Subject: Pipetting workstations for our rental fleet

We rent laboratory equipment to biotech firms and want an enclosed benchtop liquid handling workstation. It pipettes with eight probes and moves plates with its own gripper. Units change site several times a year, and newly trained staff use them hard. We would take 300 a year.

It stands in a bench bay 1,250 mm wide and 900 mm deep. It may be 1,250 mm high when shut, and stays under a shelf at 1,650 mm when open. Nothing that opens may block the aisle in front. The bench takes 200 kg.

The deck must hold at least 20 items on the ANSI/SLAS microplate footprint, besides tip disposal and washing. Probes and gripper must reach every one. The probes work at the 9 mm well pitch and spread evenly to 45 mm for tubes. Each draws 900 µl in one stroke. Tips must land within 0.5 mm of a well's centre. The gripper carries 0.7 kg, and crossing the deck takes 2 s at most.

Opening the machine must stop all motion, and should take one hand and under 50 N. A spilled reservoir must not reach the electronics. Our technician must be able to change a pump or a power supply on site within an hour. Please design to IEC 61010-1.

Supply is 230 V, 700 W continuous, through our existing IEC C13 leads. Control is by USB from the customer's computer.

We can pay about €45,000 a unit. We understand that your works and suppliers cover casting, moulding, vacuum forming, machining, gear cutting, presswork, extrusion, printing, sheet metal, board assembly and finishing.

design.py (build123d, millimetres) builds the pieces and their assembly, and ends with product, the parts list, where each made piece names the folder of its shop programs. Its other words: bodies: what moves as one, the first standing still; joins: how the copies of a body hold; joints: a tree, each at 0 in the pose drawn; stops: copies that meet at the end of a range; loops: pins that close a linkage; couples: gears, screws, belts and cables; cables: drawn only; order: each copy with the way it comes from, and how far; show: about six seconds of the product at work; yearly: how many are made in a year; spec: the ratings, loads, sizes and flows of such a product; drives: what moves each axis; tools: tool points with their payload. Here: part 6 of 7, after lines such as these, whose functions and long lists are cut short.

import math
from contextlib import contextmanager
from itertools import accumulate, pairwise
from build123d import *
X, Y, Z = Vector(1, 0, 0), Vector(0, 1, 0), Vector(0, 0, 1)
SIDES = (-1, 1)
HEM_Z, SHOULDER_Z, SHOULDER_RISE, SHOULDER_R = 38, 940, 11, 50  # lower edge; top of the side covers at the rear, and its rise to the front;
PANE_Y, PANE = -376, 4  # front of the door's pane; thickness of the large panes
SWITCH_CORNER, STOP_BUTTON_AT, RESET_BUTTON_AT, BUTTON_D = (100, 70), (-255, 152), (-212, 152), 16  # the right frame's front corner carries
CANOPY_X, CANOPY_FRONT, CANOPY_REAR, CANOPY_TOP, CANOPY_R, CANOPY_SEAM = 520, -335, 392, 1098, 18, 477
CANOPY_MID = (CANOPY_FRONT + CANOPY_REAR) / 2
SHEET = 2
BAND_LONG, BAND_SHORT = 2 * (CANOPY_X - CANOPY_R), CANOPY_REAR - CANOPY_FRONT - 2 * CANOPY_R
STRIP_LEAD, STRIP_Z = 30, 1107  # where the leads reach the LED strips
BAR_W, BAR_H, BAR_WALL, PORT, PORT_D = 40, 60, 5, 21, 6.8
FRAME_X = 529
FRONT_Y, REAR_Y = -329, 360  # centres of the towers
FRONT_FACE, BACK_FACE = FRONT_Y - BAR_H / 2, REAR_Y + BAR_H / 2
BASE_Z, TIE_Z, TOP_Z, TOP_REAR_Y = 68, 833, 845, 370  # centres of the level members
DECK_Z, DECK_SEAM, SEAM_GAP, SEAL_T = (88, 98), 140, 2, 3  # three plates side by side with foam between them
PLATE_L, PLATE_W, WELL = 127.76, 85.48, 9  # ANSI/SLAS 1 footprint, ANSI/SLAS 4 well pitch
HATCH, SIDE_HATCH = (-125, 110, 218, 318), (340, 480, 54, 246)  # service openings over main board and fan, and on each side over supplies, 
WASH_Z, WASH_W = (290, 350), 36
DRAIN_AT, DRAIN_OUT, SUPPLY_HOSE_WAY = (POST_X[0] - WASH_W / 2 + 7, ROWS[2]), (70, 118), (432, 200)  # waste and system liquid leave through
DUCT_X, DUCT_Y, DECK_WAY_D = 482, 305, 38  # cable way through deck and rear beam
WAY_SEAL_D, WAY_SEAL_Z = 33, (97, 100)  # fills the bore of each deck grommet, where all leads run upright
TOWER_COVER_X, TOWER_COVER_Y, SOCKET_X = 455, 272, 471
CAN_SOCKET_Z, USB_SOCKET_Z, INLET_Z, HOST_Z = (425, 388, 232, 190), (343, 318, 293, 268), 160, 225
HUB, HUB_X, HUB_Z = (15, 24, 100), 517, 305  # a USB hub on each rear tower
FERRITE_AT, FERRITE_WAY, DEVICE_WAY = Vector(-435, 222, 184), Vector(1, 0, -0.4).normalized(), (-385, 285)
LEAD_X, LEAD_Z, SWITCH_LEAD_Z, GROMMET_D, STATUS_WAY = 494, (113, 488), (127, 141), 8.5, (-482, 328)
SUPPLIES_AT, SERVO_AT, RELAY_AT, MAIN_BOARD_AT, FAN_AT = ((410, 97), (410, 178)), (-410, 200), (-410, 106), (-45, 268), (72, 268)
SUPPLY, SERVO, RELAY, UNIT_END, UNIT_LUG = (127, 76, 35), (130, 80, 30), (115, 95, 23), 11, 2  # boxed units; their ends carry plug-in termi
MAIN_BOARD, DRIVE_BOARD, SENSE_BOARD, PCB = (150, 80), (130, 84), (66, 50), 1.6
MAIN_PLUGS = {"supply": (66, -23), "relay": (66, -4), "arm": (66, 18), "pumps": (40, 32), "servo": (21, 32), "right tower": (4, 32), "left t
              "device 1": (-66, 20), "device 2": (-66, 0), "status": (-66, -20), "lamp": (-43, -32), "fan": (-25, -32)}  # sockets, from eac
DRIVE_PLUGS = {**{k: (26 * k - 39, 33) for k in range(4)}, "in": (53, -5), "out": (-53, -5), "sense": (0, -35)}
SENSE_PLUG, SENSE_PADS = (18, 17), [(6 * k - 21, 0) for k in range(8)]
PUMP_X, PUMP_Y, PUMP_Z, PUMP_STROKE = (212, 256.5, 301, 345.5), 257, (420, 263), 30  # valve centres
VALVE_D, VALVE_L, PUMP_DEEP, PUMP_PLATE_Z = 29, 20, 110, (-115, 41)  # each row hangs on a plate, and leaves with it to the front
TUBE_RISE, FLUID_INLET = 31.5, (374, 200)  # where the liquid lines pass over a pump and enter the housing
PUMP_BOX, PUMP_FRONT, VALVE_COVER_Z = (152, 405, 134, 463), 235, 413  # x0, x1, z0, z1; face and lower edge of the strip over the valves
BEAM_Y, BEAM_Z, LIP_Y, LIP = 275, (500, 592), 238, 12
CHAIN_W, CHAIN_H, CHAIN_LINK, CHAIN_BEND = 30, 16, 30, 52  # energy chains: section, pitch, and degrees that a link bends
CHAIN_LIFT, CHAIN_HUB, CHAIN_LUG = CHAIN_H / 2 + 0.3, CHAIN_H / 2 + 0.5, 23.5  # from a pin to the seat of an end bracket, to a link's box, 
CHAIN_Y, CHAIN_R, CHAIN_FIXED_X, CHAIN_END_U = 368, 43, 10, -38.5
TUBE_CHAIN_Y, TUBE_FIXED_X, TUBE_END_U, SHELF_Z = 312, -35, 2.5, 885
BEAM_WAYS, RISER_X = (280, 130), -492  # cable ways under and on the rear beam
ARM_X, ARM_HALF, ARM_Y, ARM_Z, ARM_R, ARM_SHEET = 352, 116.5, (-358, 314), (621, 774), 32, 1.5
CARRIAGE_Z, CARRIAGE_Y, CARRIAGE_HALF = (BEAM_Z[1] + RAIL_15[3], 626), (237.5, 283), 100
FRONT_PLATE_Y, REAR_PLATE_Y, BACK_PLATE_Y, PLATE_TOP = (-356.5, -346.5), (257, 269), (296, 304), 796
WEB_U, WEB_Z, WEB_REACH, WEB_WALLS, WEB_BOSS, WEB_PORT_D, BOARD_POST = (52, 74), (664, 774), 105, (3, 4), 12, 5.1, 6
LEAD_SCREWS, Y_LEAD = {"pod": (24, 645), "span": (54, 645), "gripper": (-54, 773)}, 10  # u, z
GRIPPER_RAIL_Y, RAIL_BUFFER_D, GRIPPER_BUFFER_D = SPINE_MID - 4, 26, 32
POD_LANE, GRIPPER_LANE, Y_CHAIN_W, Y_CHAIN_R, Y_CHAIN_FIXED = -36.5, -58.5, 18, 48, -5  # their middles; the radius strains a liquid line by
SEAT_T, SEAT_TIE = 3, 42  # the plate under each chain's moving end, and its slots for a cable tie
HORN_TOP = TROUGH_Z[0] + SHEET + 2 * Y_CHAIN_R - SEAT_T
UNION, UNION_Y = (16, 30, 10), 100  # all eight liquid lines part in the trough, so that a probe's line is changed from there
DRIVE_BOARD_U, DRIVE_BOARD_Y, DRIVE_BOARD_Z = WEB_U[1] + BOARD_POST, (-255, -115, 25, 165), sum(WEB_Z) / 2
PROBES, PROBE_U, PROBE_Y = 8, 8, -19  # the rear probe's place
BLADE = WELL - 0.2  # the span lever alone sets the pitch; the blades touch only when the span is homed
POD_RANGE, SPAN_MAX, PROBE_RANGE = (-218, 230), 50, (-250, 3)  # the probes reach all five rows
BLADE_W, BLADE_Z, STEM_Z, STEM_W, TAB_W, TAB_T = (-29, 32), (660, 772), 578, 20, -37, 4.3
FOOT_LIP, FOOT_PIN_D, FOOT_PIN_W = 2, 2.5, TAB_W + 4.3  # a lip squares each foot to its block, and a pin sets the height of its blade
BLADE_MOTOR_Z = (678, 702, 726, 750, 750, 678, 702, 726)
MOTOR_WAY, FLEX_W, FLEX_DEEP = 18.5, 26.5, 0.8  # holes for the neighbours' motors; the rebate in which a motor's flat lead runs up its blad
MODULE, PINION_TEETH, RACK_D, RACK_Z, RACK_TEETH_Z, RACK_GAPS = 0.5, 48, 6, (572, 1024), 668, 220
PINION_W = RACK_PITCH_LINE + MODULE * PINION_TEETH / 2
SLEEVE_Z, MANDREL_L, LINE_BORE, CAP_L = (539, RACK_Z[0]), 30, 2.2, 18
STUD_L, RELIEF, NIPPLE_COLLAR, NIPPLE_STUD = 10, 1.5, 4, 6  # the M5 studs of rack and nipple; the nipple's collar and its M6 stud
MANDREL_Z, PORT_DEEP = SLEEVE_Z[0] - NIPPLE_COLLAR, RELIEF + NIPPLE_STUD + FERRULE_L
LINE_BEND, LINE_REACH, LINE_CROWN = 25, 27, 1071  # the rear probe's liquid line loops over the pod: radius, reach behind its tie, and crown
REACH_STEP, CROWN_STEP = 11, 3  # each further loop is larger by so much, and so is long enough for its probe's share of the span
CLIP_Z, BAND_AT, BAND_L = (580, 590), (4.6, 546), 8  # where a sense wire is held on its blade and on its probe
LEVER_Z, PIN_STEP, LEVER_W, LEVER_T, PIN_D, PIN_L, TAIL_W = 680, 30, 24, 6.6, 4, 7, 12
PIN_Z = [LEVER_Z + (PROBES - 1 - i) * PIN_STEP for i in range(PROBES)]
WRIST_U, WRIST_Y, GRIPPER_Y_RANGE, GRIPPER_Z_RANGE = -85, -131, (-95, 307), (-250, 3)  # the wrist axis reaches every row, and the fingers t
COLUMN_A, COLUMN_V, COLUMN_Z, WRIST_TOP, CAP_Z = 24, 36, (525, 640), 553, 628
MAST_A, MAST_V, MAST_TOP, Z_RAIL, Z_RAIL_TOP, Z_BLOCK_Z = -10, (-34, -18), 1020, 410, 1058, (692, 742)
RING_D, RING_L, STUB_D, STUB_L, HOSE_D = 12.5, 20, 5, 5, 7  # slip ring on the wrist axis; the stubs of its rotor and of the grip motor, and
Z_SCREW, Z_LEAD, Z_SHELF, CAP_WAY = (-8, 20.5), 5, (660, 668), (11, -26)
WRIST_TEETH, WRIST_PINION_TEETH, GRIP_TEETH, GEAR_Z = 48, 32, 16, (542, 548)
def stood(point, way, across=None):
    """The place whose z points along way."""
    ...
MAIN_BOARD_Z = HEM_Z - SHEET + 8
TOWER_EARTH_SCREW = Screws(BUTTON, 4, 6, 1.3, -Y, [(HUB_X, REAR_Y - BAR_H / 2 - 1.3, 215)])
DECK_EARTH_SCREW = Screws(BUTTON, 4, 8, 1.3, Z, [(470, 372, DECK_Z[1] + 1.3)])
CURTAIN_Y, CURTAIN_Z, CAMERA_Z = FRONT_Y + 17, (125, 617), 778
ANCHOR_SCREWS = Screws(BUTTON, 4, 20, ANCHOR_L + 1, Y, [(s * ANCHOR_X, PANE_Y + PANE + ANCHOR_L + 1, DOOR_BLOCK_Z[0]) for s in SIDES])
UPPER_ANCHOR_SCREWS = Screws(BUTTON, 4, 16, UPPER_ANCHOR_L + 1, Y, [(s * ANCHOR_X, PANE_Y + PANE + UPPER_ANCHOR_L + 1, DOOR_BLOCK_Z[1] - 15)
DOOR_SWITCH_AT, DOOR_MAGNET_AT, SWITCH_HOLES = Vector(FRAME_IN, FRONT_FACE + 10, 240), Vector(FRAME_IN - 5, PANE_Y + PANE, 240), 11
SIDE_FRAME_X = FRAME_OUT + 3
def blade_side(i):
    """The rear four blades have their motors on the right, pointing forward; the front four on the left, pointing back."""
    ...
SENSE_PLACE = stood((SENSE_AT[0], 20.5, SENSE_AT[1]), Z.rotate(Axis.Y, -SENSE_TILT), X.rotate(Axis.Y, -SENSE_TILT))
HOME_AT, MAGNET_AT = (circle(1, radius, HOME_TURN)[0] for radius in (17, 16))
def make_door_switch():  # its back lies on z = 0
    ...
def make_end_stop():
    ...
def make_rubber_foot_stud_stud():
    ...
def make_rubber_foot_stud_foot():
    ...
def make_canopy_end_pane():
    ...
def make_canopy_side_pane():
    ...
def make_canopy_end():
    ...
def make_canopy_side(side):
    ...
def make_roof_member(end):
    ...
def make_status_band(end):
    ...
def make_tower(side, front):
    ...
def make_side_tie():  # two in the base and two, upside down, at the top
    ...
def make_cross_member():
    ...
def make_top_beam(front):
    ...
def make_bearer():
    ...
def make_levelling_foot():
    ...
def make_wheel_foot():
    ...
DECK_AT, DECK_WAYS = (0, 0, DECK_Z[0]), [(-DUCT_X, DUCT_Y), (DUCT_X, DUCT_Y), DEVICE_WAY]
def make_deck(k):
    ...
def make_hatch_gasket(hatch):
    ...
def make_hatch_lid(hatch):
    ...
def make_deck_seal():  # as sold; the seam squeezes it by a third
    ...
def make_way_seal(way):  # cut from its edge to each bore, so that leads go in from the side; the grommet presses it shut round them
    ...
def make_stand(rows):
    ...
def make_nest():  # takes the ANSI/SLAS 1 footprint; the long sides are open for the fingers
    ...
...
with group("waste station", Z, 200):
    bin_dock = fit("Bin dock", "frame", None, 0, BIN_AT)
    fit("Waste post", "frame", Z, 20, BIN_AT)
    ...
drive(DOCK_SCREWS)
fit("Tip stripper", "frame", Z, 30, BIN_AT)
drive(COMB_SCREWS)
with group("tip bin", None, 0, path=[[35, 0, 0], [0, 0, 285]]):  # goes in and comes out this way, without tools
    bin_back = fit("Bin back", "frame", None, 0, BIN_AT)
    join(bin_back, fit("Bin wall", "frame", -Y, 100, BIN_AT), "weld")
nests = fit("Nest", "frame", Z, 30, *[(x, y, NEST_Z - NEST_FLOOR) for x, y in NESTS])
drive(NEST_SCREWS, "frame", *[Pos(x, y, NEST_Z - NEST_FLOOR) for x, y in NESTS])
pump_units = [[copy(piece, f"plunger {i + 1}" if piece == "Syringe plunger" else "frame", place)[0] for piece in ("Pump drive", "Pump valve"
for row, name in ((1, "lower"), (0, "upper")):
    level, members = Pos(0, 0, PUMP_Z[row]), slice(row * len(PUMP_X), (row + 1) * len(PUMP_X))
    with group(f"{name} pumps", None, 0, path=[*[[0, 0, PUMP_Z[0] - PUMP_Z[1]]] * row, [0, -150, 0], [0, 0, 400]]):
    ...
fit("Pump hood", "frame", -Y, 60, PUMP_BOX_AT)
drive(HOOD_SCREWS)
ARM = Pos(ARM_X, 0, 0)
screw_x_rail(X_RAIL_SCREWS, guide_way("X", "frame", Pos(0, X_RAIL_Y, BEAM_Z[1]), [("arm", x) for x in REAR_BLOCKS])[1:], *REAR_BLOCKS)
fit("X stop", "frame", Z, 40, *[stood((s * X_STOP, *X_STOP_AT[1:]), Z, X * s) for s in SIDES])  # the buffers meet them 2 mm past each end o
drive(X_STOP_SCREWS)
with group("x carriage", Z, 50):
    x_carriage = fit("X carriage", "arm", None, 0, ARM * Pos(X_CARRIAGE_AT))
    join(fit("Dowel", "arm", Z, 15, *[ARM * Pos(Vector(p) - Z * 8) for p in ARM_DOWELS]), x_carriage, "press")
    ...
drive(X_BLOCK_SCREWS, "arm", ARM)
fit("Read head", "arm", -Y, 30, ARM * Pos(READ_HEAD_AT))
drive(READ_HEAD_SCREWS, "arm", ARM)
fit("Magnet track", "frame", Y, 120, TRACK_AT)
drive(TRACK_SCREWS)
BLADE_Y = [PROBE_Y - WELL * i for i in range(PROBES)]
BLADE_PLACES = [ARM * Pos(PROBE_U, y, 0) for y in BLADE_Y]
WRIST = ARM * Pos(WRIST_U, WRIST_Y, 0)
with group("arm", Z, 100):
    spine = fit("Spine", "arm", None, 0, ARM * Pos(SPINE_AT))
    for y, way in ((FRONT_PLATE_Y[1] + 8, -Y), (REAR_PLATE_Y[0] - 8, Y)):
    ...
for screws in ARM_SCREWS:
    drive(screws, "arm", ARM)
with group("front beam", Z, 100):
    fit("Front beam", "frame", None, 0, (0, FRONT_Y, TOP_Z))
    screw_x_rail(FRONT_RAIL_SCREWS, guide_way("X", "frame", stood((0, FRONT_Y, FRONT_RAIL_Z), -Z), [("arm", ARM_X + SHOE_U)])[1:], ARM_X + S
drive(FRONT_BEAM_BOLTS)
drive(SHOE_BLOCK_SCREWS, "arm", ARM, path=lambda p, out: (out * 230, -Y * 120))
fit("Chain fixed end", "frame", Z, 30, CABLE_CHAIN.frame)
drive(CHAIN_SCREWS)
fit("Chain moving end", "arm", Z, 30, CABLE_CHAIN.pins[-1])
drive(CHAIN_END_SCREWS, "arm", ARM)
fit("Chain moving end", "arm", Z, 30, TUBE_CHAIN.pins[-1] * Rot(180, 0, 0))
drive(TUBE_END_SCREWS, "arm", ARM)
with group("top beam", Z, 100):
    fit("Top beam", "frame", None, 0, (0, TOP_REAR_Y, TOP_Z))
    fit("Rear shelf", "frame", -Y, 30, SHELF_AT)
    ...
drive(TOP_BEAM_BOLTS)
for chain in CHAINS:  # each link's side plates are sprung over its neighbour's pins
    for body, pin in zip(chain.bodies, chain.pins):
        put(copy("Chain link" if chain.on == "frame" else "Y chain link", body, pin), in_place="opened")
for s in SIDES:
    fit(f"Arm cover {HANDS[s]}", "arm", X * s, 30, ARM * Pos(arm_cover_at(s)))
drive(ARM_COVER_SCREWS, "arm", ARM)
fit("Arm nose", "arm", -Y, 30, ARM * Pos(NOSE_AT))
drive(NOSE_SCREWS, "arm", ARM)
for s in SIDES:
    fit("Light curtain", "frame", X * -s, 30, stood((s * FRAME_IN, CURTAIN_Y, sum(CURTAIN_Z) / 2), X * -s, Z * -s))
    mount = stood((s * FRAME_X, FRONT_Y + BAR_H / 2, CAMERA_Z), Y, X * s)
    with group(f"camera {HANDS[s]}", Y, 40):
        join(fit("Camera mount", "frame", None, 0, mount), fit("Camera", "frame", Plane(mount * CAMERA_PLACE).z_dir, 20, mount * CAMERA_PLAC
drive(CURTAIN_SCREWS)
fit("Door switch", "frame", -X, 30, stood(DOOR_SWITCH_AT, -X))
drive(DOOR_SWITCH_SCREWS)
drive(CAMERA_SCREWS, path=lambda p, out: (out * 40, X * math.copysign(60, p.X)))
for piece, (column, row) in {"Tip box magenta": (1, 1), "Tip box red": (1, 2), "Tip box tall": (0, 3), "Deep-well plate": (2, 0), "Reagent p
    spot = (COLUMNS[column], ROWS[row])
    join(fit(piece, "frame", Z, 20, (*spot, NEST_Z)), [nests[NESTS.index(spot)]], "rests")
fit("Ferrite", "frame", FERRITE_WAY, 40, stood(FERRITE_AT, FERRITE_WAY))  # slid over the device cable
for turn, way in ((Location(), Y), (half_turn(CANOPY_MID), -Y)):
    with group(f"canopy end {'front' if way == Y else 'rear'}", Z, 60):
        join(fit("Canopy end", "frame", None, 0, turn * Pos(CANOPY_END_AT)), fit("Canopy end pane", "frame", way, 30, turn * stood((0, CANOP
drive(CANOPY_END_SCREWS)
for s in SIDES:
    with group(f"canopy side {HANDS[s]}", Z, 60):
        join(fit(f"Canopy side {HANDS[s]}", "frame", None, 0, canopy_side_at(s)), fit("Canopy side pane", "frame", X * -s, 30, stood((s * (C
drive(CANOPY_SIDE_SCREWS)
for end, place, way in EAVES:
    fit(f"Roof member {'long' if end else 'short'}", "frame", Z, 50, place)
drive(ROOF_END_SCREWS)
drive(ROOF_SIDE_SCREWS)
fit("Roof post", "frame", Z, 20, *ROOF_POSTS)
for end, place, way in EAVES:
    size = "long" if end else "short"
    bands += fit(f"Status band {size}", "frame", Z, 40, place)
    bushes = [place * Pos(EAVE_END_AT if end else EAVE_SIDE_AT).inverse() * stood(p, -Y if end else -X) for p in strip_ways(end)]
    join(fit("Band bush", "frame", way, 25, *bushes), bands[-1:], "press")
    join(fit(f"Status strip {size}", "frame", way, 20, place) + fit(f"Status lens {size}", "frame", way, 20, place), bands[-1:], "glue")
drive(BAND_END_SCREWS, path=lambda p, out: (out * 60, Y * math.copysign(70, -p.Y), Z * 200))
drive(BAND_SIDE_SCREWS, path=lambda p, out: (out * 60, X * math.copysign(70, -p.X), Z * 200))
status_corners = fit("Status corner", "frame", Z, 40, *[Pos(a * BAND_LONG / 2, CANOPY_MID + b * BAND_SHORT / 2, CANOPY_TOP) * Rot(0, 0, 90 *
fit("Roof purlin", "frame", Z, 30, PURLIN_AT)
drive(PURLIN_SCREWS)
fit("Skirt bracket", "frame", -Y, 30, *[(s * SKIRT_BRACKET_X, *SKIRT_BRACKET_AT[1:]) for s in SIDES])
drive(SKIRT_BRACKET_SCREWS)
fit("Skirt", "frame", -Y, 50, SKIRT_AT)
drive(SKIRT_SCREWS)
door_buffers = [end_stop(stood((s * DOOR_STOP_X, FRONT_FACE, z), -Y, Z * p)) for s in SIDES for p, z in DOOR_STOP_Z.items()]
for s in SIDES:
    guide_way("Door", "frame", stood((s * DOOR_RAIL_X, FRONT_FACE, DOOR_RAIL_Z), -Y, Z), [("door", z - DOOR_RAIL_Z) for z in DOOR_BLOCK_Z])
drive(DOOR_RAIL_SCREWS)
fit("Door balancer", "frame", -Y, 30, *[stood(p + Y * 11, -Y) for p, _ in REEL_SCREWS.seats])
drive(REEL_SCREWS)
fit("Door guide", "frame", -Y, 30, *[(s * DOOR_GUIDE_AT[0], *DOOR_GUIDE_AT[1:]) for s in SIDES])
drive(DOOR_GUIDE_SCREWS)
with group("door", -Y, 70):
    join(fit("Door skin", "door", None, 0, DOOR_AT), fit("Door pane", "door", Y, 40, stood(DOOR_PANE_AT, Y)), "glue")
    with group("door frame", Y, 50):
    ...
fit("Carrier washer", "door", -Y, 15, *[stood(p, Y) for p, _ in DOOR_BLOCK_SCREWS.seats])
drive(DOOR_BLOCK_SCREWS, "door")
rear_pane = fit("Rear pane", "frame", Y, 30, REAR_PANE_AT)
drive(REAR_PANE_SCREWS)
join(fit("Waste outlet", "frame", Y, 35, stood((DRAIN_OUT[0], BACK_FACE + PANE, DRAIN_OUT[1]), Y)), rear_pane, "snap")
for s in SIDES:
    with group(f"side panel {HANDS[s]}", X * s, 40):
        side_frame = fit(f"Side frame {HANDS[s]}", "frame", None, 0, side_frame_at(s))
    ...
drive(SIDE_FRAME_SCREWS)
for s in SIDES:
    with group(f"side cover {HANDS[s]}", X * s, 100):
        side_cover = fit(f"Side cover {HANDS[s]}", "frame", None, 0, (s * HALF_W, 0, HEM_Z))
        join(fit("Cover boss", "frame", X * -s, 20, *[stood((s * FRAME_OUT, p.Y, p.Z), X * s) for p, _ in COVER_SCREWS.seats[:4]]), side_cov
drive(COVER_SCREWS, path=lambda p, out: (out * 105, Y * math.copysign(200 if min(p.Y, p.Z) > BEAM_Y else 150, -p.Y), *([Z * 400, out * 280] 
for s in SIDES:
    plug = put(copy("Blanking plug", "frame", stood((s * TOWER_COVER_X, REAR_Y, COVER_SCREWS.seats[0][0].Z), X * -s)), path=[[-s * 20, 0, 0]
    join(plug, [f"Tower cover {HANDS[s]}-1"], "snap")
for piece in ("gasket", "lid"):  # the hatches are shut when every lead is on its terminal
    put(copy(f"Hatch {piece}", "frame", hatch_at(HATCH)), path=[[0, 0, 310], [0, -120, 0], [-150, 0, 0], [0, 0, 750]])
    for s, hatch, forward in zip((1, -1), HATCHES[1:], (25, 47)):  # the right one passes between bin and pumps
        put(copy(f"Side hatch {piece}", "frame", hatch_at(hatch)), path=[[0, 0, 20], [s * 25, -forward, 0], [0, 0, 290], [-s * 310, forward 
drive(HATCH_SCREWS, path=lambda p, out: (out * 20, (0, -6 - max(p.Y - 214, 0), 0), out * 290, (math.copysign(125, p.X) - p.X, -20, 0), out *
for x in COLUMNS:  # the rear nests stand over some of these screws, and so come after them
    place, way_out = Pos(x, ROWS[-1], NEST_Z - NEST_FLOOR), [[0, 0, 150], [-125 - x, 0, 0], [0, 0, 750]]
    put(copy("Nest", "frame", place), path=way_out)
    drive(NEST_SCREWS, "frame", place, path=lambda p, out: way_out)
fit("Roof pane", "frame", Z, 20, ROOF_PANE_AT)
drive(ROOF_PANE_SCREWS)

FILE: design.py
# Mains: 230 V 3 A from the inlet (fuse T6.3 A, two-pole switch) to both supplies. Tray, deck, and the right rear tower and its cover have each an earth wire.
# 48 V 7.3 A: motor supply > X servo drive (5 A, 12 A peak) > cable chain > forcer; the read head answers the drive through the same chain.
# 24 V 14.6 A: logic supply > main board, whose fuses make four rails: arm motors 7.5 A, pumps 5 A, lights and fan 3 A, logic of arm and pumps, hubs and tower sockets 3 A.
#   The three Y motors and the lift take 5.3 A at their rated load, and the probes 0.5 A each; the controller moves probes and Y axes in turn.
# Stop: the rails of the arm's motors and of the pumps pass the safety relay. The door switch, the light curtain and the stop button each open it, and it cuts both rails
#   (the lift's brake closes) and the X drive's torque 0.3 s after the axes were told to brake. So nothing moves unless the door is shut.
#   Logic and encoders stay alive, those of the arm and of the pumps on the logic rail in their leads. Only the reset button closes the relay again; the main board can refuse that, but can't do it.
# Main board: CAN to the arm (cable chain), the pumps, the servo drive and the tower sockets; switched outputs for lamp, status bar and fan.
# USB: host socket at the rear > right hub > left hub > main board. Each hub takes 24 V from its tower's CAN sockets, and feeds that tower's camera and four USB sockets.
# Drive boards, front to rear, four bridges of 4.1 A with current feedback and encoder inputs each: lift with its brake, wrist with its home switch, and grip; probes 1 to 4;
#   probes 5 to 8; pod, span and gripper travel, with their encoders' index on pin 9. Each motor is held to its own current. The four boards are alike, so some sockets stay free.
#   Motor sockets have ten ways and bus sockets eight, so that neither takes the other's lead.
# Homing, at low current: probes and lift against their upper ends; pod and gripper against their rear buffers and the span by closing, and each then on to its encoder's index.
# Sense board: 24 V and CAN from the third drive board, and a wire to each mandrel's nipple. It and the main board end the CAN line with 120 ohms.
CABLES = []
LEAD, TUBE, RUBBER, EARTH = "grey plastic", "clear", "black rubber", "green and yellow plastic"


def via(body, point, way):
    return [[body, [round(v, 2) for v in Vector(point)], [round(v, 4) for v in Vector(way).normalized()]]]


def laid(d, *points, on="frame", at=Location(), bend=None):
    """A cable's way through these corners, each rounded to the radius bend, or else to 3.3 diameters."""
    points = [(at * Pos(Vector(p))).position for p in points]
    ways = [(b - a).normalized() for a, b in pairwise(points)]
    spots = [(points[0], ways[0])]
    for p, (before, after) in zip(points[1:], pairwise(ways)):
        run = (bend or 3.3 * d) * math.tan(math.radians(before.get_angle(after)) / 2)
        spots += [(p - before * run, before), (p + after * run, after)]
    spots.append((points[-1], ways[-1]))
    return [via(on, *spot)[0] for k, spot in enumerate(spots) if not k or (spot[0] - spots[k - 1][0]).length > 0.5]


def wire(d, finish, *points, **where):
    CABLES.append({"d": d, "finish": finish, "through": laid(d, *points, **where)})


def cable(d, finish, *legs):
    CABLES.append({"d": d, "finish": finish, "through": [spot for leg in legs for spot in leg]})


def backward(leg):
    return [[body, point, [0 - v for v in way]] for body, point, way in leg[::-1]]


def through_chain(chain, across, up=0):
    return [via(body, (pin * Pos(CHAIN_LINK / 2, across, up)).position, Plane(pin).x_dir)[0] for body, pin in zip(chain.bodies, chain.pins)]


UNDER_DECK = 76


def from_main(plug, level=UNDER_DECK):
    x, y = MAIN_BOARD_AT[0] + MAIN_PLUGS[plug][0], MAIN_BOARD_AT[1] + MAIN_PLUGS[plug][1]
    return (x, y, MAIN_BOARD_Z + PCB), (x, y, level)


def terminal(at, length, height, side, along=0, level=UNDER_DECK):
    """From the terminal strip at one end of a boxed unit."""
    x, y = at[0] + side * (length / 2 - 5), at[1] + along
    return (x, y, HEM_Z + height - 12), (x, y, level)


def up_tower(side, a, b, top, level=UNDER_DECK):
    return (side * DUCT_X + a, DUCT_Y + b, level), (side * DUCT_X + a, DUCT_Y + b, top)


def to_drive(board, plug, out=12):
    y, z = DRIVE_BOARD_Y[board] + DRIVE_PLUGS[plug][0], DRIVE_BOARD_Z + DRIVE_PLUGS[plug][1]
    return (DRIVE_BOARD_U + PCB + out, y, z), (DRIVE_BOARD_U + PCB, y, z)


LOGIC, MOTOR = ((at, SUPPLY[0], SUPPLY[2]) for at in SUPPLIES_AT)
SERVO_BOX, RELAY_BOX = (SERVO_AT, SERVO[0], SERVO[2]), (RELAY_AT, RELAY[0], RELAY[2])
INLET_Y, TERMINALS = BACK_FACE - 33, {"live": 23, "neutral": 14, "earth": 5, "output": -16}
# Mains and supplies
for s, core, finish in ((-1, "live", "brown plastic"), (1, "neutral", "blue plastic")):
    low, high, along = INLET_Z + INLET_PINS - 2, INLET_Z + INLET_SWITCH, TERMINALS[core]
    wire(2.5, finish, (DUCT_X + 7 * s, INLET_Y, low), (DUCT_X + 7 * s, INLET_Y - 12, low), (DUCT_X + 4 * s, INLET_Y - 12, high - 3.5), (DUCT_X + 4 * s, INLET_Y, high - 3.5))
    wire(2.5, finish, (DUCT_X + 4 * s, INLET_Y, high + 3.5), (DUCT_X + 4 * s, INLET_Y - 20, high + 3.5), *up_tower(1, 9 + 2 * s, 6 - 2 * s, high + 3.5)[::-1], *terminal(*MOTOR, 1, along)[::-1])
    wire(2.5, finish, *terminal(*MOTOR, 1, along - 3, 74 + 3 * s), *terminal(*LOGIC, 1, along, 74 + 3 * s)[::-1])
EARTH_PIN, COVER_EARTH = Vector(DUCT_X, INLET_Y, INLET_Z + INLET_PINS + 2), COVER_EARTH_AT + X * 10.5
wire(2.5, EARTH, EARTH_PIN, EARTH_PIN - Y * 25, *up_tower(1, 11, -2, EARTH_PIN.Z)[::-1], (EARTH_AT[0], EARTH_AT[1] + 8, UNDER_DECK), (EARTH_AT[0], EARTH_AT[1] + 8, HEM_Z + 10))
wire(2.5, EARTH, EARTH_PIN, EARTH_PIN - Y * 17, (DUCT_X, COVER_EARTH.Y - 3, COVER_EARTH.Z - 8), COVER_EARTH + (0, -3, -8))
tower_lug, deck_lug = TOWER_EARTH_SCREW.seats[0][0] + (0, -1.2, -12), DECK_EARTH_SCREW.seats[0][0] + (0, -12, 1.2)
wire(2.2, EARTH, tower_lug, tower_lug - Z * 22, tower_lug + (-20, -3, -22), (DUCT_X + 4, COVER_EARTH.Y, COVER_EARTH.Z + 8), COVER_EARTH + Z * 8)
wire(2.2, EARTH, deck_lug, deck_lug - Y * 20, deck_lug + (0, -20, 50), COVER_EARTH + (-5, 0, -30), COVER_EARTH + (-5, 0, -12))
for box, along in ((MOTOR, 4), (LOGIC, -4)):
    wire(2.5, EARTH, *terminal(*box, 1, TERMINALS["earth"], 79), (EARTH_AT[0], EARTH_AT[1] + along, 79), (EARTH_AT[0], EARTH_AT[1] + along, HEM_Z + 10))
wire(5, RUBBER, *terminal(*MOTOR, 1, TERMINALS["output"], 80), *terminal(*SERVO_BOX, 1, -20, 80)[::-1])
wire(6, RUBBER, *terminal(*LOGIC, 1, TERMINALS["output"], 82), *from_main("supply", 82)[::-1])
wire(6, RUBBER, *terminal(*RELAY_BOX, 1, 4), *from_main("relay")[::-1])
wire(3, LEAD, *terminal(*RELAY_BOX, -1, 30, 70), *terminal(*SERVO_BOX, -1, -25, 70)[::-1])
wire(3, LEAD, *from_main("servo", 72), *terminal(*SERVO_BOX, 1, 24, 72)[::-1])
for s, finish in zip(SIDES, ("red plastic", "black plastic")):
    wire(1.3, finish, *[Vector(p) + X * 1.25 * s for p in from_main("fan", 72 + s)], (FAN_AT[0] - 27, FAN_AT[1] - 15 + s, 72 + s), (FAN_AT[0] - 27, FAN_AT[1] - 15 + s, HEM_Z + 15))
# Towers, lamp and status bar
SOCKET_BACK, HUB_Y = TOWER_COVER_Y + 14, REAR_Y - BAR_H / 2 - HUB[1] / 2

def from_hub(side, along, drop):
    x, z = side * (HUB_X + along), HUB_Z - HUB[2] / 2
    return (x, HUB_Y - 4, z), (x, HUB_Y - 4, z - drop)


wire(3, RUBBER, *from_hub(-1, -4, 15), *up_tower(-1, 7, 11, 225, 71)[::-1], *up_tower(1, -7, 11, 225, 71), *from_hub(1, -4, 15)[::-1])
wire(3, RUBBER, *from_main("computer", 66), *up_tower(-1, 0, 12, 205, 66), *from_hub(-1, 4, 30)[::-1])
wire(3, RUBBER, *from_hub(1, 4, 30), (DUCT_X + 12, HUB_Y + 2, HOST_Z), (DUCT_X, 345, HOST_Z), (DUCT_X, BACK_FACE - 17, HOST_Z))
for s in SIDES:
    x = s * SOCKET_X
    wire(3, LEAD, *from_main(f"{HANDS[s]} tower", 82), *up_tower(s, -11 * s, 0, CAN_SOCKET_Z[-1] - 5, 82), (x, SOCKET_BACK, CAN_SOCKET_Z[-1] - 5))
    for high, low in pairwise(can_levels(s)):
        y = SOCKET_BACK + (40 if high - low > 50 else 12)
        wire(3, LEAD, (x, SOCKET_BACK, low + 5), (x, y, low + 5), (x, y, high - 5), (x, SOCKET_BACK, high - 5))
    for z in USB_SOCKET_Z:
        wire(3, RUBBER, (x, SOCKET_BACK + 2, z), (x, HUB_Y, z), (s * (HUB_X - HUB[0] / 2), HUB_Y, z))
    feed = can_levels(s)[0] + 5
    wire(3, LEAD, (x, SOCKET_BACK, feed), (x, HUB_Y + 4, feed), (s * (HUB_X - 4), HUB_Y + 4, feed), (s * (HUB_X - 4), HUB_Y + 4, HUB_Z + HUB[2] / 2))
    lens = (stood((s * FRAME_X, FRONT_Y + BAR_H / 2, CAMERA_Z), Y, X * s) * CAMERA_PLACE * Pos(0, 0, 5)).position
    wire(3, RUBBER, lens + Z * 12, (lens.X, lens.Y, 800.5), (s * FRAME_X, 318, 800.5), (s * FRAME_X, 318, 430), (s * (HUB_X + 4), HUB_Y - 4, 390), (s * (HUB_X + 4), HUB_Y - 4, HUB_Z + HUB[2] / 2))
    wire(4, RUBBER, (s * LEAD_X, CURTAIN_Y + 11, CURTAIN_Z[0] + 10), (s * LEAD_X, CURTAIN_Y + 30, CURTAIN_Z[0] + 10), (s * LEAD_X, CURTAIN_Y + 80, LEAD_Z[0]),
         *up_tower(s, 12 * s, -7, LEAD_Z[0], 74)[::-1], *terminal(*RELAY_BOX, s, 13 * s, 74)[::-1])
# Door switch, and the stop and reset buttons, which share a lead
switch_lead, (stop_lead, reset_lead) = DOOR_SWITCH_AT - (4, 0, 18), (Vector(SIDE_FRAME_X - 28, *at) for at in (STOP_BUTTON_AT, RESET_BUTTON_AT))
wire(3, RUBBER, stop_lead, stop_lead - X * 14, reset_lead - (14, 3, 0), reset_lead - Y * 3)
for start, z, (a, b), along in (([switch_lead, (switch_lead.X, switch_lead.Y, DECK_Z[1] + 3), (switch_lead.X, 150, DECK_Z[1] + 3)], SWITCH_LEAD_Z[0], (6, -11.5), 22),
                                ([reset_lead + Y * 3, reset_lead + (-22, 3, 0), (reset_lead.X - 22, -120, DECK_Z[1] + 7), (reset_lead.X - 22, 150, DECK_Z[1] + 7)], SWITCH_LEAD_Z[1], (0, -12.5), 31)):
    wire(3.5, RUBBER, *start, (LEAD_X, 235, z), (LEAD_X, TOWER_COVER_Y + 8, z), *up_tower(1, a, b, z, 80)[::-1], *terminal(*RELAY_BOX, 1, along, 80)[::-1])
wire(4, "white plastic", *from_main("lamp", 66), *up_tower(-1, -12, 0, LEAD_Z[1], 66), (-LEAD_X, 258, LEAD_Z[1]), (-LEAD_X, 258, LAMP_AT[2] - 13), (-462, 258, LAMP_AT[2] - 13))
STRIP_X, STRIP_Y = BAND_LONG / 2 - STRIP_LEAD, BAND_SHORT / 2 - STRIP_LEAD
wire(4, "white plastic", *from_main("status", 62), *up_tower(-1, -8, 8, 440, 62), (-FRAME_X - 5, 310, 470), (-FRAME_X - 5, 310, 760), (*STATUS_WAY, 800), (*STATUS_WAY, 1030), (-STRIP_X, 345, 1050), (-STRIP_X, 345, STRIP_Z), (-STRIP_X, CANOPY_REAR - 8, STRIP_Z))
for a, b in ((1, 1), (1, -1), (-1, -1)):
    y = CANOPY_MID + b * STRIP_Y
    wire(4, "white plastic", (a * STRIP_X, CANOPY_MID + b * (BAND_SHORT / 2 + 10), STRIP_Z), (a * STRIP_X, y, STRIP_Z), (a * (CANOPY_X - 8), y, STRIP_Z))
PLUG_TAIL = TOWER_COVER_Y - 34
cable(5, "#55565a plastic", via("frame", (-SOCKET_X, PLUG_TAIL, CAN_SOCKET_Z[1]), -Y), via("frame", (-450, 216, 365), (0.6, 0.1, -1)), via("frame", (-399, 225, 250), (0.3, 0.2, -1)),
      laid(5, (DEVICE_WAY[0], DEVICE_WAY[1] + 6, 110), (DEVICE_WAY[0], DEVICE_WAY[1] + 6, 70), *from_main("device 1", 70)[::-1]))
cable(5, "#55565a plastic", via("frame", (-SOCKET_X, PLUG_TAIL, CAN_SOCKET_Z[3]), -Y), *[via("frame", FERRITE_AT + FERRITE_WAY * 16 * s, FERRITE_WAY) for s in SIDES], via("frame", (-384, 245, 150), (0.2, 0.7, -0.7)),
      laid(5, (DEVICE_WAY[0], DEVICE_WAY[1] - 6, 104), (DEVICE_WAY[0], DEVICE_WAY[1] - 6, 70), *from_main("device 2", 70)[::-1]))
# Pumps, joined one to the next. The relay breaks only the motor rail of their lead; its logic rail and CAN pass by
PUMP_SOCKETS = [Vector(x, PUMP_Y + PUMP_DEEP, z + 2) for z, row in zip(PUMP_Z, (PUMP_X, PUMP_X[::-1])) for x in row]
wire(5, LEAD, *from_main("pumps", 80), *terminal(*RELAY_BOX, 1, -8, 80)[::-1])
wire(5, LEAD, *terminal(*RELAY_BOX, 1, -22, 80), *up_tower(1, -6, -6, 530, 80), (BEAM_WAYS[0] - 7, DUCT_Y - 5, 530), (BEAM_WAYS[0] - 7, DUCT_Y - 5, 472), (PUMP_X[0], PUMP_SOCKETS[0].Y + 17, 472), PUMP_SOCKETS[0] + (0, 17, 6), PUMP_SOCKETS[0] + Z * 6)
for a, b in pairwise(PUMP_SOCKETS):
    wire(4, LEAD, a - Z * 6, a + (0, 14, -6), b + (0, 14, 6), b + Z * 6)
# Through the cable chain to the arm
CHAIN_Z, WINDOW_U, LOOP_Y = BEAM_Z[1] + CHAIN_LIFT, 92, 338  # the gripper's Y motor has its lead in a loop behind the tube guide
FORCER_Z, HEAD_Y = BEAM_Z[1] + 9, CARRIAGE_Y[0] - 6.5
for d, start, a, b, across, onward in (
        (7, from_main("arm", 74), -3, 3, 0, [(105, CHAIN_Y, 0), *to_drive(3, "in", 23.4)]),
        (5, terminal(*SERVO_BOX, 1, 0, 78), 4, -3, -6.5, [(WINDOW_U, CHAIN_Y - 6.5, 0), (WINDOW_U, 305, 0), (109.5, 277.5, 0), (109.5, 277.5, FORCER_Z), (92, 277.5, FORCER_Z)]),
        (4, terminal(*SERVO_BOX, 1, 12, 82), 4, 5, 6.2, [(86, CHAIN_Y + 6.2, 0), (86, 284, 0), (86, 284, CARRIAGE_Z[1] + 4), (-60, 284, CARRIAGE_Z[1] + 4), (-107, 284, 644), (-107, HEAD_Y, 644), (-79, HEAD_Y, 644), (-79, HEAD_Y, CARRIAGE_Z[1] - 1)])):
    level = CHAIN_Z + 2 * CHAIN_R
    cable(d, RUBBER, laid(d, *start, *up_tower(1, a, b, 542 + across, start[1][2]), (BEAM_WAYS[1], REAR_Y + across, 542 + across), (BEAM_WAYS[1], REAR_Y + across, 628), (75, CHAIN_Y + across, CHAIN_Z), (CHAIN_FIXED_X, CHAIN_Y + across, CHAIN_Z)),
          through_chain(CABLE_CHAIN, across), laid(d, (CHAIN_END_U + 5, CHAIN_Y + across, level), *[(u, y, z or level) for u, y, z in onward], on="arm", at=ARM))
for board in range(3):
    wire(5, RUBBER, *to_drive(board + 1, "out", 17)[::-1], *to_drive(board, "in", 17), on="arm", at=ARM)
for k, (u, z) in enumerate(LEAD_SCREWS.values()):
    y, lane, level = BACK_PLATE_Y[1] + 72 - 8 * k, 94 + 4 * k, DRIVE_BOARD_Z + DRIVE_PLUGS[0][1]
    way_out = [[(u, y, z + 13), (u, y, z + 27), (lane, y, z + 27)], [(u + 13, y, z), (lane, y, z)],
               [(u - 13, y, z), (u - 27, y, z), (u - 19, LOOP_Y, z + 28), (u + 12, LOOP_Y, z + 52), (lane - 40, LOOP_Y, z + 52), (lane, LOOP_Y, z + 14)]][k]
    wire(3.5, RUBBER, *way_out, (*way_out[-1][:2], level), *to_drive(3, 3 - k, lane - DRIVE_BOARD_U - PCB), on="arm", at=ARM)


def down_chain(chain, across, up):
    """From the cable tie on a chain's seat, through the chain, and out of its fixed end into the trough."""
    tie, out = ((place * Pos(along, across, s * up)).position for place, along, s in ((chain.pins[-1], SEAT_TIE, 1), (chain.frame, CHAIN_LINK + 5, -1)))
    return via(chain.to, tie, -Y) + backward(through_chain(chain, across, up)) + via("arm", out, Y)


def on_to_drive(leg, board, plug, over=0):
    """On along the trough, so far over its floor, across behind the pod's travel, and forward between web and cover to a drive board."""
    x, _, z = leg[-1][1]
    (u, y, level), end = to_drive(board, plug, WEB_REACH + 5 - DRIVE_BOARD_U - PCB)
    lane, z, behind, run = x - ARM_X, z + over, 238 + 4 * board, 752 + 3 * board
    shift = max(lane, -44 + (lane - GRIPPER_LANE) * 0.8 * (not over))
    return leg + laid(2.5, (lane, 70, z), (lane, 150, z), (shift, 182, z), (shift, behind, z), (u, behind, z), (u, behind - 24, run), (u, y, run), (u, y, level - 9 * (level > run - 17)), end, on="arm", at=ARM)


def flat_lead(i, side, start, slot, board, plug):
    """Up a blade, in an arch that is long enough for the whole span to the rear blade, and on through the pod's chain."""
    (w, face, _), body, tie_y, tie_z = start[-1], f"blade {i + 1}", SEAT_TIE + 16, HORN_TOP + 30
    top = max(BLADE_Z[1], (PIN_Z[i] + 7) * (side > 0))
    crown, gap = (math.hypot(i * SPAN_MAX, tie_z - top) + top + tie_z) / 2 + 22, tie_y + i * WELL - face
    across, up = 2.2 * (slot % 2 * 2 - 1), -1.2 - 0.55 * (slot // 2)
    lane, level = POD_LANE - PROBE_U - across, POD_CHAIN.pins[-1].position.Z + up
    rise, over = ((BLADE_PLACES[i] * Pos(w, face + y, z)).position for y, z in ((gap / 20, (top + crown) / 2), (gap / 2, crown)))
    arch = laid(0.5, *start, (w, face, top), on=body, at=BLADE_PLACES[i]) + via(body, rise, (0, 0.1, 1)) + via(f"blade {i // 2 + 1}", over, Y)
    tied = laid(1, (w, tie_y, tie_z), (w, tie_y, level), (lane, tie_y, level), (lane, SEAT_TIE + 4, level), on="blade 1", at=BLADE_PLACES[0])
    cable(0.5, "#b8742c plastic", arch, tied, on_to_drive(down_chain(POD_CHAIN, across, up), board, plug, over=6))


# Probe motors: each flat lead is taped along its motor, and lies in its blade's rebate, so that nothing slides through another blade
for i, z in enumerate(BLADE_MOTOR_Z):
    side = blade_side(i)
    w, face = side * (PINION_W + MOTORS["Probe"][0] / 2 + 0.4), -side * (BLADE - FLEX_DEEP) / 2
    flat_lead(i, side, [(w, face - side * (MOTORS["Probe"][1] - 3), z), (w, face, z), (side * FLEX_W, face, z)], i, 1 + i // 4, i % 4)
# Gripper: the grip motor's lead runs inside its hose to the slip ring, so the wrist twists no wire. The leads of brake, lift, wrist, slip ring and home switch run up the mast, and arch over to their chain
wire(2.5, LEAD, (0, 0, HOSE_Z + STUB_L), (0, 0, RING_Z - 1 - STUB_L), on="hand", at=WRIST)
for k, (d, plug, inside) in enumerate(((2.5, 0, [(Z_SCREW[0] + 13, Z_SCREW[1], 567), (20, Z_SCREW[1], 567), (17, -24, 596), (*CAP_WAY, 618)]),
                                       (2.5, 1, [(Z_SCREW[0] + 13, Z_SCREW[1], 572), (17, Z_SCREW[1], 572), (11.5, -28.6, 590)]),
                                       (2.5, 2, [(8.7, -24.7, WRIST_TOP + 4 + MOTORS["Wrist"][1])]),
                                       (2.5, 3, [(0, 0, COLUMN_Z[1]), (0, 0, COLUMN_Z[1] + 9), (6, -16, COLUMN_Z[1] + 9)]),
                                       (2, 2, [(*HOME_AT, COLUMN_Z[0] + 22), (*HOME_AT, 570), (18.5, -20, 585), (14.5, -28, 612)]))):
    across, up, beside = 3 * (k % 3 - 1), 3 * (k // 3) - 1.5, (MAST_A + 8.5, MAST_V[0] + 2 + 2.8 * k)
    lane, tie = ARM_X + GRIPPER_LANE - across, GRIPPER_CHAIN.end + SEAT_TIE
    cable(d, LEAD, laid(d, *inside, (*inside[-1][:2], COLUMN_Z[1] + (24 if k == 3 else 12)), (*beside, COLUMN_Z[1] + 50), (*beside, MAST_TOP - 100), on="column", at=WRIST),
          via("saddle", (lane - 10, WRIST_Y + 40, MAST_TOP + 25 + up), Y), via("saddle", (lane, tie + 30 - up, HORN_TOP + 41), -Z), on_to_drive(down_chain(GRIPPER_CHAIN, across, up), 0, plug))
# Level sensing: the board's lead is flat too. Each wire hangs in two loops, one for the span and one for the stroke
SENSE_FRAME = BLADE_PLACES[-1] * SENSE_PLACE
SENSE_UP = Plane(SENSE_PLACE).z_dir
sense_plug, front = (SENSE_PLACE * Pos(*SENSE_PLUG, PCB)).position, -BLADE / 2 - 0.4
flat_lead(PROBES - 1, 1, [sense_plug, sense_plug + SENSE_UP * 20, (70, front, 640), (62, front, 655), (FLEX_W, front, 655)], PROBES, 2, "sense")
for k, (pad, here) in enumerate(zip(SENSE_PADS, BLADE_PLACES)):
    blade, probe, clip_w, swing = f"blade {k + 1}", f"probe {k + 1}", STEM_W + 2, 50 + 5 * (3 * k % 8)
    spot, board = lambda w, z, y=0: (here * Pos(w, y, z)).position, lambda depth: (SENSE_FRAME * Pos(*pad, -depth)).position
    sag = CLIP_Z[0] - 25 - 18 * (PROBES - 1 - k)
    cable(0.7, "#b9aca0 plastic", via("blade 8", board(0), -SENSE_UP), via("blade 8", board(12), -SENSE_UP), via(f"blade {(k + PROBES + 1) // 2}", spot(58 + 3 * k, sag, (board(12).Y - BLADE_Y[k]) / 2), -X),
          via(blade, spot(clip_w + 6, CLIP_Z[0] - 4), Z), laid(0.7, (clip_w + 6, 0, CLIP_Z[0]), (clip_w + 6, 0, CLIP_Z[1] + 4), (clip_w, 0, CLIP_Z[1] + 4), (clip_w, 0, CLIP_Z[0] - 2), on=blade, at=here),
          via(blade, spot(swing + 15, 490), -Z), via(blade, spot(swing / 2 + 17, 448), -X),
          laid(0.7, (18, 0, 520), (18, 0, 533), (10.6, 0, BAND_AT[1]), (10.6, 0, BAND_AT[1] + BAND_L + 4), (BAND_AT[0], 0, BAND_AT[1] + BAND_L + 4), (BAND_AT[0], 0, BAND_AT[1] - 3.5),
               (7.4, 0, SLEEVE_Z[0] + 1), (7.4, 0, MANDREL_Z + NIPPLE_COLLAR / 2), (WIRE_GROOVE[0] / 2, 0, MANDREL_Z + NIPPLE_COLLAR / 2), on=probe, at=here))
# Liquid lines, FEP 2 x 1.5: from the inlet to each valve, and from the valve through beam and tube chain to the union in the trough;
# from there through the pod's chain, in a free loop for span and stroke to the rack, and down it to the ferrule on the floor of the mandrel's port
for k, pump in enumerate(PUMPS):
    x, _, z = pump.position
    a, b, over = 3 * (k % 4) - 4.5, 3 * (k // 4) - 1.5, z + TUBE_RISE
    port = lambda s: [(x + 1.5 * s, PUMP_Y - 12, z + VALVE_D / 2 - 0.1), (x + 1.5 * s, PUMP_Y - 12, over), (x + 1.5 * s, PUMP_Y + 20, over)]
    inlet = (PUMP_BOX[1] - 14, FLUID_INLET[0] + b, FLUID_INLET[1] + 1.5 * a)
    wire(2, TUBE, inlet, (x - 14, *inlet[1:]), (x - 14, inlet[1], over), *port(-1)[::-1])
    behind = [(x + 14, PUMP_Y + PUMP_DEEP, over), (x + 14, PUMP_Y + PUMP_DEEP, 462 + k)] if k >= 4 else []
    duct, under_shelf, across, seat = (BEAM_WAYS[0] + 3.5 + b, DUCT_Y + a), SHELF_Z - CHAIN_LIFT + b, -0.85 * a, PLATE_TOP + 3 + CHAIN_LIFT - b
    cable(2, TUBE, laid(2, *port(1), *behind, (*duct, 462 + k if behind else over), (*duct, 545 + b), (RISER_X + b, REAR_Y + a, 545 + b), (RISER_X + b, REAR_Y + a, 790), (RISER_X + b, TUBE_CHAIN_Y + a, 815), (RISER_X + b, TUBE_CHAIN_Y + a, under_shelf), (TUBE_FIXED_X, TUBE_CHAIN_Y + a, under_shelf)),
          through_chain(TUBE_CHAIN, a, b), laid(2, (TUBE_END_U - 5, TUBE_CHAIN_Y + a, seat), (POD_LANE + across, TUBE_CHAIN_Y + a, seat), (POD_LANE + across, UNION_Y + UNION[1] / 2, seat), on="arm", at=ARM))
    to_tie = backward(down_chain(POD_CHAIN, -across, 1.4 + 0.8 * b))
    lane, tie_y, tie_z = to_tie[-1][1]
    row, rear, crown = ARM_X + PROBE_U, tie_y + LINE_REACH + REACH_STEP * k, LINE_CROWN + CROWN_STEP * k
    rise = laid(2, (lane, tie_y, tie_z), (lane, rear, tie_z), (row, rear, crown), (row, BLADE_Y[k], crown), on="blade 1", bend=LINE_BEND)
    fall = laid(2, (row, rear, crown), (row, BLADE_Y[k], crown), (row, BLADE_Y[k], RACK_Z[1]), on=f"blade {k + 1}", bend=LINE_BEND)
    cable(2, TUBE, via("arm", (ARM_X + POD_LANE + across, UNION_Y - UNION[1] / 2, seat), -Y), to_tie, rise[1:-1], fall[1:-1],
          *[via(f"probe {k + 1}", (row, BLADE_Y[k], z), -Z) for z in (RACK_Z[1], RACK_Z[0], MANDREL_Z - PORT_DEEP)])
# The wash station drains to the rear. The hoses from there to the waste bottle, and from the supply bottle to the inlet, belong to the bench
wire(9, TUBE, (*DRAIN_AT, WASH_Z[0] - 25), (*DRAIN_AT, 200), (DRAIN_OUT[0], 0, 145), (DRAIN_OUT[0], 85, 128), (DRAIN_OUT[0], 320, DRAIN_OUT[1]), (DRAIN_OUT[0], BACK_FACE + PANE - 22, DRAIN_OUT[1]))
# Wire ropes of the door's balancers, which wind them up as it rises
for p, _ in ANCHOR_SCREWS.seats + UPPER_ANCHOR_SCREWS.seats:
    cable(1.2, "stainless steel", via("frame", (p.X, p.Y + 0.3, TOP_Z - 11), -Z), via("door", p + (0, 0.3, 14), -Z))

def copies(name, piece):
    return [place * piece for place in PLACES[name]]


if __name__ == "__main__":
    assembly = Compound(children=[
        *copies("Bearer", make_bearer()),  # Bearer
        *copies("Levelling foot", make_levelling_foot()),  # Levelling foot
        *copies("Wheel foot", make_wheel_foot()),  # Wheel foot
        *copies("Cross member", make_cross_member()),  # Cross member
        *copies("Front tower left", make_tower(-1, True)),  # Front tower left
        *copies("Rear tower left", make_tower(-1, False)),  # Rear tower left
        *copies("Front tower right", make_tower(1, True)),  # Front tower right
        *copies("Rear tower right", make_tower(1, False)),  # Rear tower right
        *copies("Side tie", make_side_tie()),  # Side tie
        *copies("Electronics tray", make_electronics_tray()),  # Electronics tray
        *copies("Standoff", make_standoff()),  # Standoff
        *copies("Clinch nut", make_clinch_nut()),  # Clinch nut
        *copies("Motor supply", make_power_supply()),  # Motor supply
        *copies("Logic supply", make_power_supply()),  # Logic supply
        *copies("X servo drive", make_x_servo_drive()),  # X servo drive
        *copies("Safety relay", make_safety_relay()),  # Safety relay
        *copies("Fan", make_fan()),  # Fan
        *copies("Earth terminal", make_earth_terminal()),  # Earth terminal
        *copies("Main board", make_main_board()),  # Main board
        *copies("Deck left", make_deck(0)),  # Deck left
        *copies("Deck right", make_deck(2)),  # Deck right
        *copies("Deck middle", make_deck(1)),  # Deck middle
        *copies("Deck seal", make_deck_seal()),  # Deck seal
        *copies("Hatch gasket", make_hatch_gasket(HATCH)),  # Hatch gasket
        *copies("Hatch lid", make_hatch_lid(HATCH)),  # Hatch lid
        *copies("Side hatch gasket", make_hatch_gasket(SIDE_HATCH)),  # Side hatch gasket
        *copies("Side hatch lid", make_hatch_lid(SIDE_HATCH)),  # Side hatch lid
        *copies("Deck grommet", make_grommet(DECK_Z[1] - DECK_Z[0], DECK_WAY_D, WAY_SEAL_D, 3)),  # Deck grommet
        *copies("Way seal left", make_way_seal(DECK_WAYS[0])),  # Way seal left
        *copies("Way seal right", make_way_seal(DECK_WAYS[1])),  # Way seal right
        *copies("Way seal device", make_way_seal(DECK_WAYS[2])),  # Way seal device
        *copies("Serrated washer", make_ring(4.3, 8, 0.5)),  # Serrated washer
        *copies("Ring terminal", make_ring_terminal_terminal()),  # Ring terminal
        *copies("Terminal sleeve", make_ring_terminal_sleeve()),  # Terminal sleeve
        *copies("USB hub", make_usb_hub()),  # USB hub
        *copies("Rear beam", make_rear_beam()),  # Rear beam
        *copies("Scale tape", make_scale_tape()),  # Scale tape
        *copies("Deck lamp", make_deck_lamp()),  # Deck lamp
        *copies("Hood bar", make_hood_bar()),  # Hood bar
        *copies("Pump housing", make_pump_housing()),  # Pump housing
        *copies("Pump plate", make_pump_plate()),  # Pump plate
        *copies("Fluid inlet", make_fluid_inlet()),  # Fluid inlet
        *copies("Pump drive", make_pump_drive()),  # Pump drive
        *copies("Pump valve", make_pump_valve()),  # Pump valve
        *copies("Syringe barrel", make_syringe_barrel()),  # Syringe barrel
        *copies("Syringe plunger", make_syringe_plunger()),  # Syringe plunger
        *copies("Pump hood", make_pump_hood()),  # Pump hood
        *copies("Tower spacer", make_tower_spacer()),  # Tower spacer
        *copies("Tower cover left", make_tower_cover(-1)),  # Tower cover left
        *copies("CAN socket", make_can_socket()),  # CAN socket
        *copies("USB socket", make_usb_socket()),  # USB socket
        *copies("Tower grommet", make_grommet(SHEET)),  # Tower grommet
        *copies("CAN plug", make_can_plug()),  # CAN plug
        *copies("Tower cover right", make_tower_cover(1)),  # Tower cover right
        *copies("Mains inlet", make_mains_inlet()),  # Mains inlet
        *copies("Host socket", make_host_socket()),  # Host socket
        *copies("Inlet boot", make_inlet_boot()),  # Inlet boot
        *copies("Blanking plug", make_blanking_plug()),  # Blanking plug
        *copies("Stand long", make_stand(5)),  # Stand long
        *copies("Stand short", make_stand(2)),  # Stand short
        *copies("Bin dock", make_bin_dock()),  # Bin dock
        *copies("Waste post", make_waste_post()),  # Waste post
        *copies("Bin back", make_bin_back()),  # Bin back
        *copies("Bin wall", make_bin_wall()),  # Bin wall
        *copies("Tip stripper", make_tip_stripper()),  # Tip stripper
        *copies("Wash station", make_wash_station()),  # Wash station
        *copies("Hose barb", make_hose_barb()),  # Hose barb
        *copies("Nest", make_nest()),  # Nest
        *copies("X rail", make_rail(*RAILS["X"])),  # X rail
        *copies("X block", make_rail_block(RAILS["X"][0])),  # X block
        *copies("X stop", make_x_stop()),  # X stop
        *copies("X buffer stud", make_x_buffer_stud()),  # X buffer stud
        *copies("X buffer", make_x_buffer()),  # X buffer
        *copies("Tie mount", make_tie_mount()),  # Tie mount
        *copies("Column tie mount", make_tie_mount(0)),  # Column tie mount
        *copies("End stop", make_end_stop()),  # End stop
        *copies("Buffer stud", make_rubber_foot_stud_stud()),  # Buffer stud
        *copies("Buffer", make_rubber_foot_stud_foot()),  # Buffer
        *copies("X carriage", make_x_carriage()),  # X carriage
        *copies("Dowel", make_dowel(4, 12)),  # Dowel
        *copies("Forcer", make_forcer()),  # Forcer
        *copies("Read head", make_read_head()),  # Read head
        *copies("Magnet track", make_magnet_track()),  # Magnet track
        *copies("Spine", make_spine()),  # Spine
        *copies("Y rail", make_rail(*RAILS["Y"])),  # Y rail
        *copies("Y block", make_rail_block(RAILS["Y"][0])),  # Y block
        *copies("Rail buffer bush", make_rail_buffer_bush()),  # Rail buffer bush
        *copies("Rail buffer", make_rail_buffer(RAIL_BUFFER_D)),  # Rail buffer
        *copies("Gripper buffer bush", make_rail_buffer_bush()),  # Gripper buffer bush
        *copies("Gripper buffer", make_rail_buffer(GRIPPER_BUFFER_D)),  # Gripper buffer
        *copies("Blade foot", make_blade_foot()),  # Blade foot
        *copies("Foot pin", make_dowel(FOOT_PIN_D, 8)),  # Foot pin
        *copies("Blade A", make_blade(0)),  # Blade A
        *copies("Rack bush", make_rack_bush()),  # Rack bush
        *copies("Wire clip", make_wire_clip()),  # Wire clip
        *copies("Probe motor", make_motor("Probe")),  # Probe motor
        *copies("Probe motor shaft", make_motor_shaft("Probe")),  # Probe motor shaft
        *copies("Probe rack", make_probe_rack()),  # Probe rack
        *copies("Probe pinion", make_probe_pinion()),  # Probe pinion
        *copies("Pinion screw", make_set_screw(2)),  # Pinion screw
        *copies("Rack cap", make_rack_cap()),  # Rack cap
        *copies("Probe sleeve", make_probe_sleeve()),  # Probe sleeve
        *copies("Contact nipple", make_contact_nipple()),  # Contact nipple
        *copies("Line ferrule", make_line_ferrule()),  # Line ferrule
        *copies("Wire band", make_wire_band()),  # Wire band
        *copies("Tip mandrel", make_tip_mandrel()),  # Tip mandrel
        *copies("Blade B", make_blade(1)),  # Blade B
        *copies("Blade C", make_blade(2)),  # Blade C
        *copies("Blade D", make_blade(3)),  # Blade D
        *copies("Blade E", make_blade(4)),  # Blade E
        *copies("Blade F", make_blade(5)),  # Blade F
        *copies("Blade G", make_blade(6)),  # Blade G
        *copies("Blade H", make_blade(7)),  # Blade H
        *copies("Span lever", make_span_lever()),  # Span lever
        *copies("Lever pin", make_pivot_screw(PIN_L, 5)),  # Lever pin
        *copies("Sense holder", make_sense_holder()),  # Sense holder
        *copies("Insert", make_insert()),  # Insert
        *copies("Sense board", make_sense_board()),  # Sense board
        *copies("Gripper saddle", make_gripper_saddle()),  # Gripper saddle
        *copies("Wrist housing", make_wrist_housing()),  # Wrist housing
        *copies("Home switch", make_home_switch()),  # Home switch
        *copies("Wrist bearing outer", make_ring(20.3, 26)),  # Wrist bearing outer
        *copies("Wrist bearing inner", make_ring(17, 19.9)),  # Wrist bearing inner
        *copies("Wrist spacer", make_wrist_spacer()),  # Wrist spacer
        *copies("Hand", make_hand()),  # Hand
        *copies("Grip motor", make_motor("Grip")),  # Grip motor
        *copies("Grip motor shaft", make_motor_shaft("Grip")),  # Grip motor shaft
        *copies("Grip pinion", make_pinion("Grip", GRIP_TEETH, 6)),  # Grip pinion
        *copies("Jaw", make_jaw()),  # Jaw
        *copies("Hand floor", make_hand_floor()),  # Hand floor
        *copies("Wrist shaft", make_wrist_shaft()),  # Wrist shaft
        *copies("Home magnet", make_home_magnet()),  # Home magnet
        *copies("Finger left", make_finger(-1)),  # Finger left
        *copies("Pad holder", make_pad_holder()),  # Pad holder
        *copies("Pad pivot", make_pivot_screw(PIN_L, 5)),  # Pad pivot
        *copies("Swivel pin", make_dowel(2.5, 8)),  # Swivel pin
        *copies("Finger pad", make_finger_pad()),  # Finger pad
        *copies("Finger right", make_finger(1)),  # Finger right
        *copies("Wrist gear", make_wrist_gear()),  # Wrist gear
        *copies("Set screw", make_set_screw(2.5)),  # Set screw
        *copies("Wrist lid", make_wrist_lid()),  # Wrist lid
        *copies("Wrist motor", make_motor("Wrist")),  # Wrist motor
        *copies("Wrist motor shaft", make_motor_shaft("Wrist")),  # Wrist motor shaft
        *copies("Wrist pinion", make_pinion("Wrist", WRIST_PINION_TEETH, 6)),  # Wrist pinion
        *copies("Column shell", make_column_shell()),  # Column shell
        *copies("Column cap", make_column_cap()),  # Column cap
        *copies("Slip ring", make_slip_ring()),  # Slip ring
        *copies("Slip ring rotor", make_slip_ring_rotor()),  # Slip ring rotor
        *copies("Ring hose", make_ring(STUB_D - 0.1, HOSE_D, RING_Z - 1 - HOSE_Z)),  # Ring hose
        *copies("Lift datum", make_lift_datum()),  # Lift datum
        *copies("Mast", make_mast()),  # Mast
        *copies("Z rail", make_rail(*RAILS["Z"])),  # Z rail
        *copies("Z block", make_rail_block(RAILS["Z"][0])),  # Z block
        *copies("Lift stop", make_ring(3.2, 6, 10)),  # Lift stop
        *copies("Lock nut", make_lock_nut()),  # Lock nut
        *copies("Lift motor", make_motor("Lift")),  # Lift motor
        *copies("Lift motor shaft", make_motor_shaft("Lift")),  # Lift motor shaft
        *copies("Z lead screw", make_z_lead_screw()),  # Z lead screw
        *copies("Z lead nut", make_lead_nut(8)),  # Z lead nut
        *copies("Column cover", make_column_cover()),  # Column cover
        *copies("Nut arm", make_nut_arm()),  # Nut arm
        *copies("Y lead screw", make_y_lead_screw()),  # Y lead screw
        *copies("Y lead nut", make_lead_nut(10)),  # Y lead nut
        *copies("Rear plate", make_rear_plate()),  # Rear plate
        *copies("Screw collar", make_screw_collar()),  # Screw collar
        *copies("Screw bearing outer", make_ring(8.6, 13)),  # Screw bearing outer
        *copies("Screw bearing inner", make_ring(6, 8.2)),  # Screw bearing inner
        *copies("Front plate", make_front_plate()),  # Front plate
        *copies("Float leaf", make_float_leaf()),  # Float leaf
        *copies("Board web", make_board_web()),  # Board web
        *copies("Board post", make_hexagon_standoff_male_standoff()),  # Board post
        *copies("Front shoe", make_front_shoe()),  # Front shoe
        *copies("Coupling", make_coupling()),  # Coupling
        *copies("Plate spacer", make_plate_spacer()),  # Plate spacer
        *copies("Back plate", make_back_plate()),  # Back plate
        *copies("Y motor", make_motor("Y")),  # Y motor
        *copies("Y motor shaft", make_motor_shaft("Y")),  # Y motor shaft
        *copies("Drive board", make_drive_board()),  # Drive board
        *copies("Chain bracket", make_chain_bracket()),  # Chain bracket
        *copies("Tube guide", make_tube_guide()),  # Tube guide
        *copies("Harness trough", make_harness_trough()),  # Harness trough
        *copies("Trough post", make_ring(4.3, 8, 15)),  # Trough post
        *copies("Front beam", make_top_beam(True)),  # Front beam
        *copies("Chain fixed end", make_chain_end(False, CHAIN_W)),  # Chain fixed end
        *copies("Chain moving end", make_chain_end(True, CHAIN_W)),  # Chain moving end
        *copies("Top beam", make_top_beam(False)),  # Top beam
        *copies("Rear shelf", make_rear_shelf()),  # Rear shelf
        *copies("Shelf grommet", make_grommet(3)),  # Shelf grommet
        *copies("Cable duct", make_cable_duct()),  # Cable duct
        *copies("Chain link", make_chain_link(CHAIN_W)),  # Chain link
        *copies("Y chain link", make_chain_link(Y_CHAIN_W)),  # Y chain link
        *copies("Y chain fixed end", make_chain_end(False, Y_CHAIN_W)),  # Y chain fixed end
        *copies("Y chain moving end", make_chain_end(True, Y_CHAIN_W)),  # Y chain moving end
        *copies("Chain seat", make_chain_seat()),  # Chain seat
        *copies("Line union", make_line_union()),  # Line union
        *copies("Arm cover left", make_arm_cover(-1)),  # Arm cover left
        *copies("Arm cover right", make_arm_cover(1)),  # Arm cover right
        *copies("Arm nose", make_arm_nose()),  # Arm nose
        *copies("Light curtain", make_light_curtain()),  # Light curtain
        *copies("Door switch", make_door_switch()),  # Door switch
        *copies("Camera mount", make_camera_mount()),  # Camera mount
        *copies("Camera", make_camera()),  # Camera
        *copies("Tip box magenta", make_labware(60, d=6.5, tips=8)),  # Tip box magenta
        *copies("Tip box red", make_labware(60, d=6.5, tips=8)),  # Tip box red
        *copies("Tip box tall", make_labware(128, d=6.5, tips=9)),  # Tip box tall
        *copies("Deep-well plate", make_labware(43, d=8)),  # Deep-well plate
        *copies("Reagent plate", make_labware(53, (6, 4), 16)),  # Reagent plate
        *copies("Tube rack", make_labware(42, d=7.5, tips=7)),  # Tube rack
        *copies("Sample rack", make_labware(54, (6, 4), 13, 17)),  # Sample rack
        *copies("Ferrite", make_ferrite()),  # Ferrite
        *copies("Canopy end", make_canopy_end()),  # Canopy end
        *copies("Canopy end pane", make_canopy_end_pane()),  # Canopy end pane
        *copies("Canopy side left", make_canopy_side(-1)),  # Canopy side left
        *copies("Canopy side pane", make_canopy_side_pane()),  # Canopy side pane
        *copies("Canopy side right", make_canopy_side(1)),  # Canopy side right
        *copies("Roof member long", make_roof_member(True)),  # Roof member long
        *copies("Roof member short", make_roof_member(False)),  # Roof member short
        *copies("Status band long", make_status_band(True)),  # Status band long
